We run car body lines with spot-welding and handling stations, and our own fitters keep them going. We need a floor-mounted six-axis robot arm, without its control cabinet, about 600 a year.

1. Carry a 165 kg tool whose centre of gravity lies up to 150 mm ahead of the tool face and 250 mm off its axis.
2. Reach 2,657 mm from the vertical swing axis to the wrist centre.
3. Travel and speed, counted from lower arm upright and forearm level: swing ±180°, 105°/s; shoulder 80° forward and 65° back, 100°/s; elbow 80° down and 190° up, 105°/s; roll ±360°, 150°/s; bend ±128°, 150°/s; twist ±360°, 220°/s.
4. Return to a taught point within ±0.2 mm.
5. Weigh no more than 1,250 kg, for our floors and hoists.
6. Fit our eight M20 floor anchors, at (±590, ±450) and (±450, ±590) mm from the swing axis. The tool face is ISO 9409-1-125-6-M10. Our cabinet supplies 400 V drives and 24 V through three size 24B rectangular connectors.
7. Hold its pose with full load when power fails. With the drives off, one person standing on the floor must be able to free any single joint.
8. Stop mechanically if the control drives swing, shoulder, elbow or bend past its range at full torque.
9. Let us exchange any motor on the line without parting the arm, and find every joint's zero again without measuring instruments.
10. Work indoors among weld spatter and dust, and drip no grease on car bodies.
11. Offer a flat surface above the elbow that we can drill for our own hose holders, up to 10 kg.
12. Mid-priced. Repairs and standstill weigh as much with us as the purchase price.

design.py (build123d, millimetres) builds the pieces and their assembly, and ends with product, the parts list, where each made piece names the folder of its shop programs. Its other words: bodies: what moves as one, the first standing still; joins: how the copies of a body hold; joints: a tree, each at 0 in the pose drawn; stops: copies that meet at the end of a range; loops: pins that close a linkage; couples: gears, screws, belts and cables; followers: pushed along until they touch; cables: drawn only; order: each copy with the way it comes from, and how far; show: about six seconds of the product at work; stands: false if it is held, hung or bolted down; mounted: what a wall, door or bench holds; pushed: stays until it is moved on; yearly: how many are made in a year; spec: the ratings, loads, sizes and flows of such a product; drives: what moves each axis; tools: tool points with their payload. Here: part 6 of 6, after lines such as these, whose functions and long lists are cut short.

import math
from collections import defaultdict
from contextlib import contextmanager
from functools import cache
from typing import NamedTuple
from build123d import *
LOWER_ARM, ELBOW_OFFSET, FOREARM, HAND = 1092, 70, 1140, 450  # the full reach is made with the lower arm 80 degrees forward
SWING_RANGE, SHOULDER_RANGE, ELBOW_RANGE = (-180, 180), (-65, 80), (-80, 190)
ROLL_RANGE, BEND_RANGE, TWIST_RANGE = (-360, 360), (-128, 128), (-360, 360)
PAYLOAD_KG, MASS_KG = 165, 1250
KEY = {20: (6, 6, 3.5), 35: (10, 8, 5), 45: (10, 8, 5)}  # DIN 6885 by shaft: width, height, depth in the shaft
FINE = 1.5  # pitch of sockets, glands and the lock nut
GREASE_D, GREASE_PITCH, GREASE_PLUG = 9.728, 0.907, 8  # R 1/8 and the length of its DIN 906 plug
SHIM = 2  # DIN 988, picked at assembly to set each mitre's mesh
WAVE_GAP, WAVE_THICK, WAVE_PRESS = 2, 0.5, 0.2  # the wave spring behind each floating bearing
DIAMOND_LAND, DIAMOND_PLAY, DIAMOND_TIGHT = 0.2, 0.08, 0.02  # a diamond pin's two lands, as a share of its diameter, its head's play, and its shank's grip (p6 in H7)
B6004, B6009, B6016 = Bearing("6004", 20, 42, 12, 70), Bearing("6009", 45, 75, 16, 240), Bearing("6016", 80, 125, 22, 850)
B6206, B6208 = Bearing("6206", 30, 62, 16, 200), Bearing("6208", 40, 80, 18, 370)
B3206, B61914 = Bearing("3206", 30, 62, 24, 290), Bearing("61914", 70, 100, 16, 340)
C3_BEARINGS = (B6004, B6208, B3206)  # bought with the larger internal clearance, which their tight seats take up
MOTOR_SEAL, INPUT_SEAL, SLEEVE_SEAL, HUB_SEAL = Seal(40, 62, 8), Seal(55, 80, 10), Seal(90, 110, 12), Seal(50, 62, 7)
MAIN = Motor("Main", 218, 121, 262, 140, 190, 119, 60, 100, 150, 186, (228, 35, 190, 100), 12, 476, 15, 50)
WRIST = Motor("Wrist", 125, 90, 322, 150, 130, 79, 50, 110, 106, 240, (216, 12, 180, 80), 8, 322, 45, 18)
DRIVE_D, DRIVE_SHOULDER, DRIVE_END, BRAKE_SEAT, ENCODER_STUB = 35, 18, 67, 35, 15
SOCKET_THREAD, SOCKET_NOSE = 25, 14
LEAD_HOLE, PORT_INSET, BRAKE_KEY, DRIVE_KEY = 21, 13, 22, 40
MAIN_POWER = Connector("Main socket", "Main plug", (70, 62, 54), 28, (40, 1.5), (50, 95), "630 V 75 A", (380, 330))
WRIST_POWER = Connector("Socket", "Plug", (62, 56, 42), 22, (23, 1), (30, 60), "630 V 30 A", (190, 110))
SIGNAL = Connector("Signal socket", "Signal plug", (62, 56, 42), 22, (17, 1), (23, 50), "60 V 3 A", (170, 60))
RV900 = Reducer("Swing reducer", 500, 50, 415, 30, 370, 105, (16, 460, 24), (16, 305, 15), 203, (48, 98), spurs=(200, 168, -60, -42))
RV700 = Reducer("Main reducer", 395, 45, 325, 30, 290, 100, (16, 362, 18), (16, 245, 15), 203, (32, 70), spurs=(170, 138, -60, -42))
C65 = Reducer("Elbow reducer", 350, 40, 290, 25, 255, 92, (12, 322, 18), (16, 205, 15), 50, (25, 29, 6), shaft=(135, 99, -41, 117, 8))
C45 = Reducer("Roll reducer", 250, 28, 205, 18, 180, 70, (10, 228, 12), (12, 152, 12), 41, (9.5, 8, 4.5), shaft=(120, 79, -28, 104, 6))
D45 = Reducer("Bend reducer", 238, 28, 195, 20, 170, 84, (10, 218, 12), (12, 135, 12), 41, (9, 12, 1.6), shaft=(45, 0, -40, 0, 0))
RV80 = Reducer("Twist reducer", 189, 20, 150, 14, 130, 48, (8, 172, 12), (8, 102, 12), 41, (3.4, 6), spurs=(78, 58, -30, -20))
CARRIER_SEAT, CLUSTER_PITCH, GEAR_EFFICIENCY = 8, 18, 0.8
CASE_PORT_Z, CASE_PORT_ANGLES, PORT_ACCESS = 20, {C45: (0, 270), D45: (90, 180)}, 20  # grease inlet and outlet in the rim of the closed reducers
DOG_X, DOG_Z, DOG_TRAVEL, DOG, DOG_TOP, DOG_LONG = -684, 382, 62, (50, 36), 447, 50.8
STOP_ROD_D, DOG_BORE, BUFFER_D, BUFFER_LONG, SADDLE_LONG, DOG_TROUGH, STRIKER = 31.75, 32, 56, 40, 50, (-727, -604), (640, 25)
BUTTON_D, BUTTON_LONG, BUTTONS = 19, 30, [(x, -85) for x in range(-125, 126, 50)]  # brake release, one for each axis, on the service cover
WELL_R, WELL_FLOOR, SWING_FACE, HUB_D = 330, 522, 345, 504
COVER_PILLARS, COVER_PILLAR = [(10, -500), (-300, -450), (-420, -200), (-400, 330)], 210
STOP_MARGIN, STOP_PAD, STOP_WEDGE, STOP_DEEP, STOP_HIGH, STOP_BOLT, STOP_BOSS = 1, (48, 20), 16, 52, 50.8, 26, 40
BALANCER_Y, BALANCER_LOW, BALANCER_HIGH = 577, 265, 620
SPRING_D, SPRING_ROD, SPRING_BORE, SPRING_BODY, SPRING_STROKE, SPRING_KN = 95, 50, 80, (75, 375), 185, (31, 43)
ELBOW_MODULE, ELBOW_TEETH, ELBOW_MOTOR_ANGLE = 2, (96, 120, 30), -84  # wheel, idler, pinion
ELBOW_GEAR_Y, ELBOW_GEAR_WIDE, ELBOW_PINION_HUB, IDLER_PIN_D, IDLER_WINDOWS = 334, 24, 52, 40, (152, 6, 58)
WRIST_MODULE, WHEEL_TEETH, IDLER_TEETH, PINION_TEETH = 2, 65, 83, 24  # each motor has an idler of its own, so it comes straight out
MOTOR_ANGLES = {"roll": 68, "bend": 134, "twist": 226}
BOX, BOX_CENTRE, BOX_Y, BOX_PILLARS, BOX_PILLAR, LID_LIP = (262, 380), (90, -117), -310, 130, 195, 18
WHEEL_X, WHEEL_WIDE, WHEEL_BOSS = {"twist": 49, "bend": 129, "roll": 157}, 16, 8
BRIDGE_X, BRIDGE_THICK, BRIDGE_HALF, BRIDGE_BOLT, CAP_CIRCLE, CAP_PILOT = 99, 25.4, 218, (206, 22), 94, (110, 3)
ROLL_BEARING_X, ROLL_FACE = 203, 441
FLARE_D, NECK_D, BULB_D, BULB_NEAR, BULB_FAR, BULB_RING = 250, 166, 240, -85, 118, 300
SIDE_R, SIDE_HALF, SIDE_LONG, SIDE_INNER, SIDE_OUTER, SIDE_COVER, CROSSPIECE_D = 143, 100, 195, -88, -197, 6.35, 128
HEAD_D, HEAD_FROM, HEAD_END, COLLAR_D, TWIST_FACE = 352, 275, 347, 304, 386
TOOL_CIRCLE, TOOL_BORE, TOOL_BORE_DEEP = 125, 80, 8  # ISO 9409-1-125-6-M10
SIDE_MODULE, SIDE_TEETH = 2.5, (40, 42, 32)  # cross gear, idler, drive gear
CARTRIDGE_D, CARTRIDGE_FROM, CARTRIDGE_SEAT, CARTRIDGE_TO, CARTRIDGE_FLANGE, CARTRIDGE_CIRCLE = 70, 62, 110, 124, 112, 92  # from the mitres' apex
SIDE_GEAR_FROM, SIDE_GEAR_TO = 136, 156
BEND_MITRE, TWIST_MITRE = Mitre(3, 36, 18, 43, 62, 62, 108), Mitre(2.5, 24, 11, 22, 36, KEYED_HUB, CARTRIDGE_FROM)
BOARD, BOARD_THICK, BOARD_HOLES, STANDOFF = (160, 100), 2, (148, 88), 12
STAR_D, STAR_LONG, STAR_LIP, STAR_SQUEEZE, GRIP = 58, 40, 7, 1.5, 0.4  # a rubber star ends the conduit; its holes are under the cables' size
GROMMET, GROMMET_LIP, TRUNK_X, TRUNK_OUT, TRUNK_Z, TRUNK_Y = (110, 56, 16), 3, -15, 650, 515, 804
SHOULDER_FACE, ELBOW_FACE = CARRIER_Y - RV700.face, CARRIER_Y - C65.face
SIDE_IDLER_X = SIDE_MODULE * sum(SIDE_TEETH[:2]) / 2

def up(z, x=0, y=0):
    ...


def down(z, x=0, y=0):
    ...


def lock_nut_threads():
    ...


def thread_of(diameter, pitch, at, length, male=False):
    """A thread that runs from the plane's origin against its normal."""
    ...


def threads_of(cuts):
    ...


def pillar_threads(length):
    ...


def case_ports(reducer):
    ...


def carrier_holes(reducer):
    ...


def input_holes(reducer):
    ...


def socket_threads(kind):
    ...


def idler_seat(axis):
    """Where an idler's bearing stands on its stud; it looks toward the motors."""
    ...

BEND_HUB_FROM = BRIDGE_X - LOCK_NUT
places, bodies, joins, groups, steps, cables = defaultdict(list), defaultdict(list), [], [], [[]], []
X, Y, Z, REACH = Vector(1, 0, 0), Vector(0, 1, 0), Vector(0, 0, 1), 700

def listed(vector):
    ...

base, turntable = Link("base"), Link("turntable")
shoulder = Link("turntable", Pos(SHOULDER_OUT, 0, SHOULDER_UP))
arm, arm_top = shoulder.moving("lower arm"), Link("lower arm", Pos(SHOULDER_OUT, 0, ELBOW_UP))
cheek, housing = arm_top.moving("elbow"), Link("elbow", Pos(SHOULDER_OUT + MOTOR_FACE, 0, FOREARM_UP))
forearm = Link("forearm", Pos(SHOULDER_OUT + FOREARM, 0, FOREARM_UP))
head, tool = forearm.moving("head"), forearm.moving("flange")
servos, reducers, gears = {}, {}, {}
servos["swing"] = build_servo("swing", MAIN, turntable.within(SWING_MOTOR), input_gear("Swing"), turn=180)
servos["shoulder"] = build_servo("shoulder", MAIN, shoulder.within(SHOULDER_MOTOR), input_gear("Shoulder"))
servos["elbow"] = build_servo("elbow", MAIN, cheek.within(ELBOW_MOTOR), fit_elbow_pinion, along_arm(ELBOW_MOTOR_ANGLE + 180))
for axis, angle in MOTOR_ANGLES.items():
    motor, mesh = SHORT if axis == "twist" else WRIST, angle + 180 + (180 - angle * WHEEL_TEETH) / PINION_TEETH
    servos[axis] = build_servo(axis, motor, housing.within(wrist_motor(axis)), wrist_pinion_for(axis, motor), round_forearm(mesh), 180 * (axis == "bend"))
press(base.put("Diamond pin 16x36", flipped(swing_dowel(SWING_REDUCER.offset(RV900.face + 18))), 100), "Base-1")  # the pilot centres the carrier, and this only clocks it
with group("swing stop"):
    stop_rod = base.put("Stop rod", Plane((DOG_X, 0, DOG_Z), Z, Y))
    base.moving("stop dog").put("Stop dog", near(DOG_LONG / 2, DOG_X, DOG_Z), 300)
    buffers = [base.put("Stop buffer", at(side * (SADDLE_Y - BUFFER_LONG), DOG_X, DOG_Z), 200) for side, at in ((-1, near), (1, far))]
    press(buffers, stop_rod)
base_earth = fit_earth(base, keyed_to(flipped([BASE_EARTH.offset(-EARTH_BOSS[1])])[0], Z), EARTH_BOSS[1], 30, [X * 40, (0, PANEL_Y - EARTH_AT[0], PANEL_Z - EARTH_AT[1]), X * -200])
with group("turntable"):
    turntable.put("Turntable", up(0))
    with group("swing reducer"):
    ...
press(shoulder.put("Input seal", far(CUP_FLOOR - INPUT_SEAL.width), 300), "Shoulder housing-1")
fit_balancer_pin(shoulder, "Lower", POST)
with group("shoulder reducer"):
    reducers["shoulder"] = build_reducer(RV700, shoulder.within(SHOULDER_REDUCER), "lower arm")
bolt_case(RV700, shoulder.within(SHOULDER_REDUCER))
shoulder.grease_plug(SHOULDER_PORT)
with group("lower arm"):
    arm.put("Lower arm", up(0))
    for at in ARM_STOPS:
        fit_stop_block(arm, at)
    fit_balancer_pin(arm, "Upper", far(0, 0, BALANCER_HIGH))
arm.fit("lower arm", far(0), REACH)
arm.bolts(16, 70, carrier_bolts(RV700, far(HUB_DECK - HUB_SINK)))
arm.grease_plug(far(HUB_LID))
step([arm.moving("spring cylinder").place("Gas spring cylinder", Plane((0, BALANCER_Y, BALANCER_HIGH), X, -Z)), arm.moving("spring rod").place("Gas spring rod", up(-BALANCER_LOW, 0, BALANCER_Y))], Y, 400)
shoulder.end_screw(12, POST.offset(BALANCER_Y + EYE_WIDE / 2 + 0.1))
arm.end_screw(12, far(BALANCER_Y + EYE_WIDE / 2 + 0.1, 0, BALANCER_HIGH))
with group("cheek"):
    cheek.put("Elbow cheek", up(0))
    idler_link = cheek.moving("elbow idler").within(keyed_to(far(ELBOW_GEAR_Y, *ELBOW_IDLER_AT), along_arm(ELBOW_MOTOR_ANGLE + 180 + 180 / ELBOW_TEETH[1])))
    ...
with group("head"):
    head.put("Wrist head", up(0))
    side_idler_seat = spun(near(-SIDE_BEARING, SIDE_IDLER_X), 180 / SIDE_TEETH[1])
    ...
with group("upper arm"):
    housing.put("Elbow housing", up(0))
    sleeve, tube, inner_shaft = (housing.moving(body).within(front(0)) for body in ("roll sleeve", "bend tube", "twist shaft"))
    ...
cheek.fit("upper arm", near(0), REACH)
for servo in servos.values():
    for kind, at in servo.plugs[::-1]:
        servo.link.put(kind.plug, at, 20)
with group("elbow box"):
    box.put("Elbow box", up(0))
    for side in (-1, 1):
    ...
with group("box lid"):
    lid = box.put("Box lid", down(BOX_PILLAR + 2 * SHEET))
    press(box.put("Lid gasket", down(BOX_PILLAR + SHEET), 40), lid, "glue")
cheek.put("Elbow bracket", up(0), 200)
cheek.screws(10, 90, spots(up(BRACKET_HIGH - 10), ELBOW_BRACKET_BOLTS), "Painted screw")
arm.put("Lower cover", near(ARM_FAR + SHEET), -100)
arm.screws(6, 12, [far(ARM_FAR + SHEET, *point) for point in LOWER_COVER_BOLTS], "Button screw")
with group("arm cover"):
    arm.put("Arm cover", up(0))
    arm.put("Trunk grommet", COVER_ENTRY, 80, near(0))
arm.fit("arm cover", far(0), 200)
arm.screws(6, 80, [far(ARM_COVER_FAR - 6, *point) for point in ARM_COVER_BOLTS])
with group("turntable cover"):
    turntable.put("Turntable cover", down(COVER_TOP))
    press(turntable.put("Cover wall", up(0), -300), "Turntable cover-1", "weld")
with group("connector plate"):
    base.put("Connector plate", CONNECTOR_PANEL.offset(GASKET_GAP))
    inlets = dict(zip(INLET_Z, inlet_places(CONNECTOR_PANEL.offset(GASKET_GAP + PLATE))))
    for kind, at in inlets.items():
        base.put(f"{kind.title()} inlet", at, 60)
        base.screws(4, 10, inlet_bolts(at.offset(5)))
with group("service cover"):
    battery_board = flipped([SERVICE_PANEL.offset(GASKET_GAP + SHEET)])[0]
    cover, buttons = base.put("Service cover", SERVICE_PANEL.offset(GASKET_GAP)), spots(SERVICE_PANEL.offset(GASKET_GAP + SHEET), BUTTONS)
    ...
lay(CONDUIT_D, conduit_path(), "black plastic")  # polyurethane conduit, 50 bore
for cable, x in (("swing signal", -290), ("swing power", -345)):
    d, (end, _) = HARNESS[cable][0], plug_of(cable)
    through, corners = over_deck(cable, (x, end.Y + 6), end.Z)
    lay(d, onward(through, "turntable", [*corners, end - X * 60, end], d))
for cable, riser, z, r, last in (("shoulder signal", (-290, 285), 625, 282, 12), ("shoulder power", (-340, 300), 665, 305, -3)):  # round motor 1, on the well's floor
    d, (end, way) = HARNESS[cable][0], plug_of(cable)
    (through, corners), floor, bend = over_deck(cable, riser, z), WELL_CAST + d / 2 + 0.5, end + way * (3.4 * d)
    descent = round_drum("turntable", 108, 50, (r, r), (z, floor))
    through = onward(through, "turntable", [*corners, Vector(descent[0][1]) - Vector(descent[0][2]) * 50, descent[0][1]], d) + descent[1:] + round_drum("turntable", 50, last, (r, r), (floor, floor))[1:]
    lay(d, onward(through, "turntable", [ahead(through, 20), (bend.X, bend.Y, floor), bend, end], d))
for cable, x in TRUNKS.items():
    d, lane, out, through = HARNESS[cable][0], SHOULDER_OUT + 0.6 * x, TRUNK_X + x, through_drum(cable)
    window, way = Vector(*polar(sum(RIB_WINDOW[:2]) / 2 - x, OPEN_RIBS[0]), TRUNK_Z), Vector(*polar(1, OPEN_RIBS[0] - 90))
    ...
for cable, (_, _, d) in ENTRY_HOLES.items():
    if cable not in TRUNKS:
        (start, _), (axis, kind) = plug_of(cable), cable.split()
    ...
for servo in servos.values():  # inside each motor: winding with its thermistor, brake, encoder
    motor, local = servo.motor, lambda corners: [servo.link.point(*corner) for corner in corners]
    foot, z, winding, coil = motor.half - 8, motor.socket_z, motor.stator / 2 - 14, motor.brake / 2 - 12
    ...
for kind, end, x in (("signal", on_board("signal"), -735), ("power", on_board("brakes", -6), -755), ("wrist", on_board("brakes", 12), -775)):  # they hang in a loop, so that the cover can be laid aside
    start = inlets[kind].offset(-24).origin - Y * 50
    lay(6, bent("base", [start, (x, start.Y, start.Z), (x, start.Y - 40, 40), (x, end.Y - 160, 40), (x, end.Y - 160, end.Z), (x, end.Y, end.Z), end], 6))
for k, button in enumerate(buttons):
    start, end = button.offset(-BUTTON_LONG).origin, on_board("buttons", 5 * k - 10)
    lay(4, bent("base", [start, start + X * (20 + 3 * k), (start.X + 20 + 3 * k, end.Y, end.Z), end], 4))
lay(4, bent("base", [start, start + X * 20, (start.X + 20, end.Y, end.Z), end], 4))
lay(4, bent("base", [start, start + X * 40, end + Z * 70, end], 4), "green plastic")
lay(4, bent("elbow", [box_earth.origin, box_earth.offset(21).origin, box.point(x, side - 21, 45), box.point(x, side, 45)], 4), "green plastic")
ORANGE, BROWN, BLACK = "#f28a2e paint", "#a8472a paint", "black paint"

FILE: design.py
CAST, BAR, FOLDED, SHAFT_STEEL, GEAR_STEEL = "aluminium A356", "aluminium 6061-T6", "aluminium 5052-H32", "alloy steel 42CrMo4", "case-hardening steel 16MnCr5"
MADE = {
    (CAST, BROWN): ["Base"],
    (FOLDED, BROWN): ["Connector plate", "Service cover"],
    (CAST, ORANGE): ["Turntable", "Shoulder housing", "Lower arm", "Arm cover", "Elbow cheek", "Elbow housing", "Forearm", "Wrist head", "Elbow bracket", "Arm bracket"],
    (FOLDED, ORANGE): ["Turntable cover", "Cover wall", "Lower cover", "Elbow box", "Box end", "Box lid", "Side cover"],
    (FOLDED, "aluminium"): ["Cable drum"],
    ("mild steel S235", ORANGE): ["Stop block"],
    ("mild steel S235", "blackened steel"): ["Stop dog"],
    (BAR, ORANGE): ["Deck rib", "Motor plate", "Forearm adapter", "Output disc", "Wrist plug"],
    (CAST, BLACK): [f"{size} {piece}" for size in ("Main", "Wrist") for piece in ("front shield", "rear shield", "encoder cap")],
    ("aluminium 6063-T6", BLACK): ["Main body", "Wrist body", "Short wrist body"],
    (BAR, "aluminium"): ["Cable sleeve", "Bearing bridge", "Bearing cap"],
    (SHAFT_STEEL, "steel"): ["Main shaft", "Wrist shaft", "Short wrist shaft", "Lower balancer pin", "Upper balancer pin", "Idler pin", "Idler stud", "Roll sleeve", "Bend hub", "Bend tube",
                             "Twist tail", "Twist shaft", "Cross shaft", "Cartridge", "Pinion spacer"],
    (SHAFT_STEEL, "blackened steel"): ["Tool flange", "Stop rod"],
    (GEAR_STEEL, "steel"): ["Elbow wheel", "Elbow idler", "Elbow pinion", "Roll wheel", "Bend wheel", "Twist wheel", "Wrist idler", "Wrist pinion", "Cross gear", "Side idler", "Drive gear"],
    ("acetal (POM)", "black plastic"): ["Cable clamp", "Glide plate"],
    ("foam", "black rubber"): ["Lid gasket"],
    ("rubber NBR", "black rubber"): ["Panel gasket", "Side gasket"],
    ("FR4", "green plastic"): ["Battery board", "Junction board"],
}
pieces = {name: {"folder": name.lower().replace(" ", "_"), "material": material, "finish": finish} for (material, finish), names in MADE.items() for name in names}
pieces["Bend hub"]["threads"] = [thread_of(B6009.bore, FINE, down(BEND_HUB_FROM), BRIDGE_X - BEND_HUB_FROM, male=True)]


def bought(name, label, material="steel", finish="steel", **more):
    pieces[name] = {"bought": label, "material": material, "finish": finish, **more}


# Socket screws are class 12.9, and every screw is set with medium-strength threadlocker.
for name in places:
    kind, _, size = name.rpartition(" ")
    if kind in ("Screw", "Painted screw", "Button screw"):
        pieces[name] = {"bought": {"Button screw": "ISO7380"}.get(kind, "ISO4762") + " " + size, **({"finish": ORANGE} if kind in ("Painted screw", "Button screw") else {})}
    elif kind in ("Dowel", "O-ring"):
        pieces[name] = {"bought": {"Dowel": "ISO2338 ", "O-ring": "ORING "}[kind] + size}
    elif kind == "Diamond pin":
        bought(name, f"diamond locating pin {size}, hardened and ground, shank p6, head {DIAMOND_PLAY} under")
    elif kind == "Washer":
        pieces[name] = {"bought": f"ISO7089 {size}"}
    elif kind == "End washer":
        bought(name, f"extra large washer ISO 7094 {size}")
    elif name.startswith("Key"):
        bought(name, f"parallel key DIN 6885 A {KEY[int(size)][0]} x {KEY[int(size)][1]} x {kind.split()[1].split('x')[1]}")
    elif kind == "Shim":
        bought(name, f"shim ring DIN 988 {size}x{SHIM}")
for bearing, newtons in ((B6004, 90), (B6009, 250), (B6206, 200)):
    bought(f"{bearing.code} wave spring", f"wave spring washer for a {bearing.od} bore, 4 free, {newtons} N at {WAVE_GAP}", "spring steel", flexible=True)
for bearing in (B6004, B6009, B6016, B6206, B6208, B3206, B61914):
    for ring, share in (("inner", 0.35), ("outer", 0.65)):
        bought(f"{bearing.code} {ring} ring", f"{'double-row angular-contact' if bearing is B3206 else 'deep groove'} ball bearing {bearing.code}-2RS{' C3' * (bearing in C3_BEARINGS)}", grams=round(share * bearing.grams))
for name, seal in (("Motor seal", MOTOR_SEAL), ("Input seal", INPUT_SEAL), ("Sleeve seal", SLEEVE_SEAL), ("Hub seal", HUB_SEAL)):
    bought(name, f"radial shaft seal {seal.bore} x {seal.od} x {seal.width}", "rubber NBR", "black rubber")
REDUCER_NAMES = {reducer: f"{'hollow ' * bool(reducer.shaft and reducer.shaft[1])}cycloidal reducer {reducer.od} mm, {reducer.ratio}:1, with main bearings and seals" for reducer in (RV900, RV700, C65, C45, D45, RV80)}
for reducer, label in REDUCER_NAMES.items():
    bought(f"{reducer.name} case", label, grams=round(1000 * reducer.kg[0]), **({"threads": threads_of([case_ports(reducer)])} if reducer in CASE_PORT_ANGLES else {}))
    bought(f"{reducer.name} carrier", label, grams=round(1000 * reducer.kg[1]), threads=threads_of([carrier_holes(reducer)]))
    if reducer.shaft:
        bought(f"{reducer.name} shaft", label, grams=round(1000 * reducer.kg[2]), threads=threads_of([input_holes(reducer)]))
for name, reducer in (("Swing", RV900), ("Shoulder", RV700), ("Twist", RV80)):
    bought(f"{name} input gear", REDUCER_NAMES[reducer])
# A gear maker cuts the mitres to these sizes and laps them in pairs.
for name, mitre, bore in (("Twist mitre gear", TWIST_MITRE, B6004.bore), ("Bend mitre pinion", BEND_MITRE, B6009.bore), ("Bend mitre crown", BEND_MITRE, DRIVE_D)):
    bought(name, f"hardened mitre gear, module {mitre.module}, {mitre.teeth} teeth, bore {bore}")
for motor, kilowatts, amps, (stator_grams, rotor_grams) in ((MAIN, 5.2, 30, (15000, 6200)), (WRIST, 2.5, 10, (7700, 2300))):
    kit = f"frameless AC servo motor kit {motor.stator} mm, 400 V {kilowatts} kW {amps} A, {motor.torque} N m, 3600 rpm at most, with thermistor"
    bought(f"{motor.name} stator", kit, "copper", "copper", grams=stator_grams)
    bought(f"{motor.name} rotor", kit, grams=rotor_grams)
    for part in ("brake", "brake disc"):
        bought(f"{motor.name} {part}", f"spring-applied brake {motor.brake} mm, 24 V {round(motor.brake / 5)} W, {round(1.2 * motor.torque)} N m")
for name, grams in (("Encoder", 190), ("Encoder disc", 30)):
    bought(name, "multi-turn absolute encoder 17 bit, 5 V", "aluminium", "black plastic", grams=grams)
for name, grams in (("Gas spring cylinder", 9600), ("Gas spring rod", 9400)):
    bought(name, f"nitrogen gas spring {SPRING_KN[0]} to {SPRING_KN[1]} kN, stroke {SPRING_STROKE}, with self-lubricating eyes", grams=grams)
bought("Stop buffer", f"polyurethane buffer bush {STOP_ROD_D} x {BUFFER_D} x {BUFFER_LONG}", "TPU", "yellow plastic")
bought("Stop pad", f"polyurethane buffer pad {STOP_PAD[0]} x {STOP_PAD[0]} x {STOP_PAD[1]}", "TPU", "orange plastic")
bought("Lock nut", "self-locking bearing nut GUK9", threads=lock_nut_threads())
bought("Grease plug", "hexagon socket pipe plug DIN 906 R 1/8", threads=[thread_of(GREASE_D, GREASE_PITCH, up(0), GREASE_PLUG, male=True)])
bought("Earth lug", "ring cable lug M6, 4 mm2", "copper", "copper")
bought("Toothed washer", "toothed lock washer DIN 6797 A 6.4", finish="zinc steel")
pieces["Earth nut"] = {"bought": "ISO4032 M6"}
for kind in (MAIN_POWER, WRIST_POWER, SIGNAL):
    bought(kind.socket, f"angled motor socket M{kind.thread[0]}, keyed, {kind.rating}", "zinc", "black paint", grams=kind.grams[0], threads=socket_threads(kind))
    bought(kind.plug, f"round plug M{kind.thread[0]}, keyed, {kind.rating}", "zinc", "black paint", grams=kind.grams[1], threads=[thread_of(*kind.thread, down(0), SOCKET_NOSE)])
for name, poles, grams in (("Power inlet", "9 poles of 690 V 80 A and 12 of 10 A", 520), ("Wrist inlet", "9 poles of 500 V 40 A and 12 of 10 A", 420), ("Signal inlet", "64 poles", 380)):
    bought(name, f"rectangular connector size 24B with housing, coded, {poles}", "aluminium", "grey paint", grams=grams)
bought("Release button", f"snap-in push button {BUTTON_D} mm with guard ring, momentary, 24 V DC 5 A inductive, IP65", "PA6", "black plastic", grams=20)
bought("Release battery", "lithium battery pack 24 V 3 Ah, 2 A, 16 AA cells, not rechargeable, in a case with two ears", "PA6", "black plastic", grams=300)
bought("Cable star", f"split cable star {STAR_D} mm with conduit end, for seven cables", "rubber EPDM", "black rubber")
bought("Trunk grommet", f"split cable grommet {GROMMET[0]} x {GROMMET[1]} for three cables", "rubber EPDM", "black rubber")
bought("Lead grommet", f"rubber grommet {LEAD_HOLE - 4} x {LEAD_HOLE}", "rubber EPDM", "black rubber")
bought("Entry frame", "split cable entry frame for nine cables", "rubber EPDM", "black rubber")
bought("Terminal block", "plug-in terminal strip with coded plugs, 24 poles, 500 V 41 A", "PA6", "grey plastic", grams=420)
for name, length in (("Cover pillar", COVER_PILLAR), ("Box pillar", BOX_PILLAR)):
    bought(name, f"hexagon spacer M8 x {length}, male and female", finish="zinc steel", threads=pillar_threads(length))
pieces["Standoff"] = {"bought": f"STANDOFF M3x{STANDOFF}"}


def hinge(name, on, moves, at, axis, span=None):
    return {"name": name, "type": "hinge", "on": on, "moves": moves, "at": listed(at), "axis": listed(axis), **({"range": list(span)} if span else {})}


def idling(body, on, at, axis):
    """A shaft that only follows its axis; the joint has the body's name."""
    return hinge(body, on, body, at, axis)


def couple(follows, drive, ratio, follower, driver, unit=False):
    return {"follows": follows, "drive": drive, "ratio": ratio, "between": [follower, driver], **({"unit": True} if unit else {})}


WRIST_CENTRE, WRIST_STAGE = forearm.point(0, 0, 0), WHEEL_TEETH / PINION_TEETH
RATIOS = {"swing": RV900.ratio, "shoulder": RV700.ratio, "elbow": C65.ratio * ELBOW_TEETH[0] / ELBOW_TEETH[2],
          "roll": C45.ratio * WRIST_STAGE, "bend": D45.ratio * WRIST_STAGE, "twist": RV80.ratio * WRIST_STAGE * SIDE_TEETH[2] / SIDE_TEETH[0]}
RATINGS = {"swing": (7000, 17500, 105), "shoulder": (7000, 17500, 100), "elbow": (5100, 12800, 105), "roll": (1500, 3700, 150), "bend": (1500, 3700, 150), "twist": (780, 1950, 220)}  # N m rated and peak, degrees a second
# With the forearm level, arm and payload put 4,700 N m on axis 2 at 0 degrees, 8,500 at 30, 10,600 at 50 and 12,300 at 80.
# The gas spring takes 0, 3,100, 5,400 and 9,700 of that, so the drive holds 5,400 at most; so it does against the spring without a payload.
assert all(RATINGS[axis][0] <= servo.motor.torque * RATIOS[axis] * GEAR_EFFICIENCY for axis, servo in servos.items())

product = {
    "name": "Six-axis heavy payload arm",
    "yearly": 600,
    "pieces": pieces,
    "bodies": dict(bodies),
    "joins": joins,

    "joints": [
        # Axes 1, 2, 3 and 5 have buffered stops one degree past their ranges
        # Below -68 on axis 3 the wrist meets the shoulder's barrel, so the controller has to keep it out of that zone
        hinge("swing", "base", "turntable", (0, 0, SWING_FACE), Z, SWING_RANGE),
        hinge("shoulder", "turntable", "lower arm", arm.point(0, SHOULDER_FACE, 0), Y, SHOULDER_RANGE),
        hinge("elbow", "lower arm", "elbow", cheek.point(0, ELBOW_FACE, 0), -Y, ELBOW_RANGE),
        hinge("roll", "elbow", "forearm", housing.point(ROLL_FACE, 0, 0), X, ROLL_RANGE),
        hinge("bend", "forearm", "head", WRIST_CENTRE, Y, BEND_RANGE),
        hinge("twist", "head", "flange", head.point(TWIST_FACE, 0, 0), X, TWIST_RANGE),
        *(idling(servo.rotor.body, servo.link.body, servo.link.point(0, 0, 0), axis) for servo, axis in zip(servos.values(), (Z, Y, Y, X, X, X))),
        idling("elbow input", "elbow", cheek.point(0, ELBOW_GEAR_Y, 0), Y),
        idling("elbow idler", "elbow", idler_link.point(0, 0, 0), Y),
        *(idling(body, "elbow", housing.point(WHEEL_X[axis], 0, 0), X) for axis, body in (("roll", "roll sleeve"), ("bend", "bend tube"), ("twist", "twist shaft"))),
        *(idling(f"{axis} first idler", "elbow", housing.world(idler_seat(axis)).origin, X) for axis in MOTOR_ANGLES),
        idling("bend input", "forearm", forearm.point(0, BULB_FAR, 0), Y),
        *(idling(f"twist {name}", "head", head.point(x, -SIDE_GEAR_FROM, 0), Y) for name, x in (("cross", 0), ("idler", SIDE_IDLER_X), ("drive", SIDE_LONG))),
        idling("twist input", "head", head.point(SIDE_LONG + CARTRIDGE_SEAT, 0, 0), X),
        hinge("spring swing", "lower arm", "spring cylinder", arm.point(0, BALANCER_Y, BALANCER_HIGH), Y, (-40, 40)),
        {"name": "spring stroke", "type": "slide", "on": "spring cylinder", "moves": "spring rod", "at": listed(arm.point(0, BALANCER_Y, 0)), "axis": listed(Z), "range": [-5, SPRING_STROKE - 5]},
        {"name": "stop dog", "type": "slide", "on": "base", "moves": "stop dog", "at": [DOG_X, 0, DOG_Z], "axis": listed(Y), "range": [-DOG_TRAVEL, DOG_TRAVEL]},
    ],
    "stops": [{"joint": "stop dog", "at": side * DOG_TRAVEL, "between": ["Stop dog-1", buffer]} for side, buffer in zip((-1, 1), buffers)],
    "followers": [{"joint": "stop dog", "between": ["Stop dog-1", "Turntable-1"], "pushed": True}],
    "loops": [{"between": ["spring rod", "turntable"], "at": listed(arm.point(0, BALANCER_Y, -BALANCER_LOW)), "axis": listed(Y)}],
    # A couple has one driver, so each holds only while the other axes stand. In truth the mitres at the wrist centre are differentials:
    # bend tube = bend input + roll, and twist shaft = roll - bend - twist cross. The controller makes up for that;
    # "with" under "drives" names only the nearer of the two axes that disturb the twist
    "couples": [
        couple("swing rotor", "swing", -RV900.ratio, servos["swing"].gear, reducers["swing"][1], True),
        couple("shoulder rotor", "shoulder", RV700.ratio, servos["shoulder"].gear, reducers["shoulder"][1], True),
        couple("elbow input", "elbow", -C65.ratio, reducers["elbow"][2], reducers["elbow"][1], True),
        couple("elbow idler", "elbow input", -ELBOW_TEETH[0] / ELBOW_TEETH[1], gears["elbow idler"], gears["elbow"]),
        couple("elbow rotor", "elbow idler", -ELBOW_TEETH[1] / ELBOW_TEETH[2], servos["elbow"].gear, gears["elbow idler"]),
        couple("roll sleeve", "roll", -C45.ratio, reducers["roll"][2], reducers["roll"][1], True),
        couple("bend input", "bend", -D45.ratio, reducers["bend"][2], reducers["bend"][1], True),
        couple("bend tube", "bend input", 1, gears["bend pinion"], gears["bend crown"]),
        couple("twist input", "twist", RV80.ratio, gears["twist input"], reducers["twist"][1], True),
        couple("twist drive", "twist input", 1, gears["drive mitre"], gears["input mitre"]),
        couple("twist idler", "twist drive", -SIDE_TEETH[2] / SIDE_TEETH[1], gears["side idler"], gears["drive"]),
        couple("twist cross", "twist idler", -SIDE_TEETH[1] / SIDE_TEETH[0], gears["cross"], gears["side idler"]),
        couple("twist shaft", "twist cross", -1, gears["shaft mitre"], gears["cross mitre"]),
        *(couple(f"{axis} first idler", body, -WHEEL_TEETH / IDLER_TEETH, gears[f"{axis} first idler"], gears[axis]) for axis, body in (("roll", "roll sleeve"), ("bend", "bend tube"), ("twist", "twist shaft"))),
        *(couple(f"{axis} rotor", f"{axis} first idler", -IDLER_TEETH / PINION_TEETH, servos[axis].gear, gears[f"{axis} first idler"]) for axis in MOTOR_ANGLES),
    ],
    "drives": [{"joint": axis, "by": [servo.stator_copy, servo.rotor_copy], **dict(zip(("rated", "peak", "speed"), RATINGS[axis])), "brake": True,
                **({"with": {"bend": "roll", "twist": "bend"}[axis]} if axis in ("bend", "twist") else {})} for axis, servo in servos.items()],
    "tools": [{"on": "Tool flange-1", "at": listed(tool.point(HAND, 0, 0)), "payload_kg": PAYLOAD_KG}],
    # The cabinet (3 x 400 V, 10 kVA) holds the mains switch and fuses, the six servo drives, the brakes' outputs, the encoders' inputs,
    # and the two-channel stop circuit whose contactors cut the drives and drop the brakes. It is left out: the cables end at the base's three inlets.
    # Rails, all from the cabinet:
    #   drives 1 to 3: 400 V three-phase, 30 A rated and 75 A peak each, by the power inlet (80 A), 6 mm2 and M40 plugs (75 A)
    #   drives 4 to 6: 10 A rated and 25 A peak each, by the wrist inlet (40 A), 2.5 mm2, the terminal block (41 A) and M23 plugs (30 A)
    #   brakes: 24 V DC, 1.3 A each on axes 1 to 3, 0.9 A on 4 to 6; encoders: 5 V DC, 0.1 A each, by M17 plugs; their back-up: 3.6 V cell on the battery board
    # Motors 1 to 3: winding, thermistor and brake by the swing, shoulder and elbow power cables. Encoders 1 and 2 by the swing and shoulder signal cables.
    # Motors 4 to 6: the power trunk plugs into the elbow box's terminal block, from which the roll, bend and twist power cables feed winding, thermistor and brake.
    # Encoders 3 to 6: the signal trunk plugs into the junction board, from which the four signal cables reach them.
    # Every lead ends in a keyed plug, and stars, grommets and frame are split, so the harness is laid finished and tested.
    # The battery board's three leads join the inlets: the cell to the encoders' back-up line, and 24 V through a fuse and the release buttons to the brakes' lines,
    #   each with a lamp, and with a diode and a suppressor in series, so that the coil's current dies fast and the brake closes at once.
    # A relay on the board, held by the cabinet's 24 V, turns the buttons over to the release battery when that fails.
    # Each power cable has an earth core to its motor's socket; the base and the elbow box each have an earth lead and screw of their own.
    # The trunks are torsion cable, free over 1.1 m from the arm cover's grommet and laid without twist with axis 3 at 55: 125 degrees a metre either way. There is no fan.
    # The back-up cell, an ER14505 behind a diode and 100 ohms, is a part of the battery board's circuit, not a piece
    "cables": cables,
    "order": groups + steps[0],
    "show": [
        {"move": {"swing": -45, "shoulder": 30, "elbow": 10, "bend": 60, "twist": 90}, "seconds": 1.2},
        {"move": {"shoulder": 48, "elbow": 18, "roll": 40, "bend": 55}, "seconds": 0.8},
        {"move": {"swing": -20, "roll": -40, "twist": -60}, "seconds": 0.9},
        {"move": {"swing": 60, "shoulder": -25, "elbow": 15, "roll": 90, "bend": -45, "twist": 0}, "seconds": 1.3},
        {"move": {"swing": 135, "shoulder": 35, "elbow": 45, "roll": 0, "bend": 90, "twist": 180}, "seconds": 1.3},
        {"move": {"swing": 0, "shoulder": 0, "elbow": 0, "bend": 0, "twist": 0}, "seconds": 1.5},
    ],
    "stands": False,
    "mounted": ["Base-1"],
    "spec": {"grams": 1000 * MASS_KG, "mates": [["Tool flange-1", f"PCD {TOOL_CIRCLE}"]]},
}
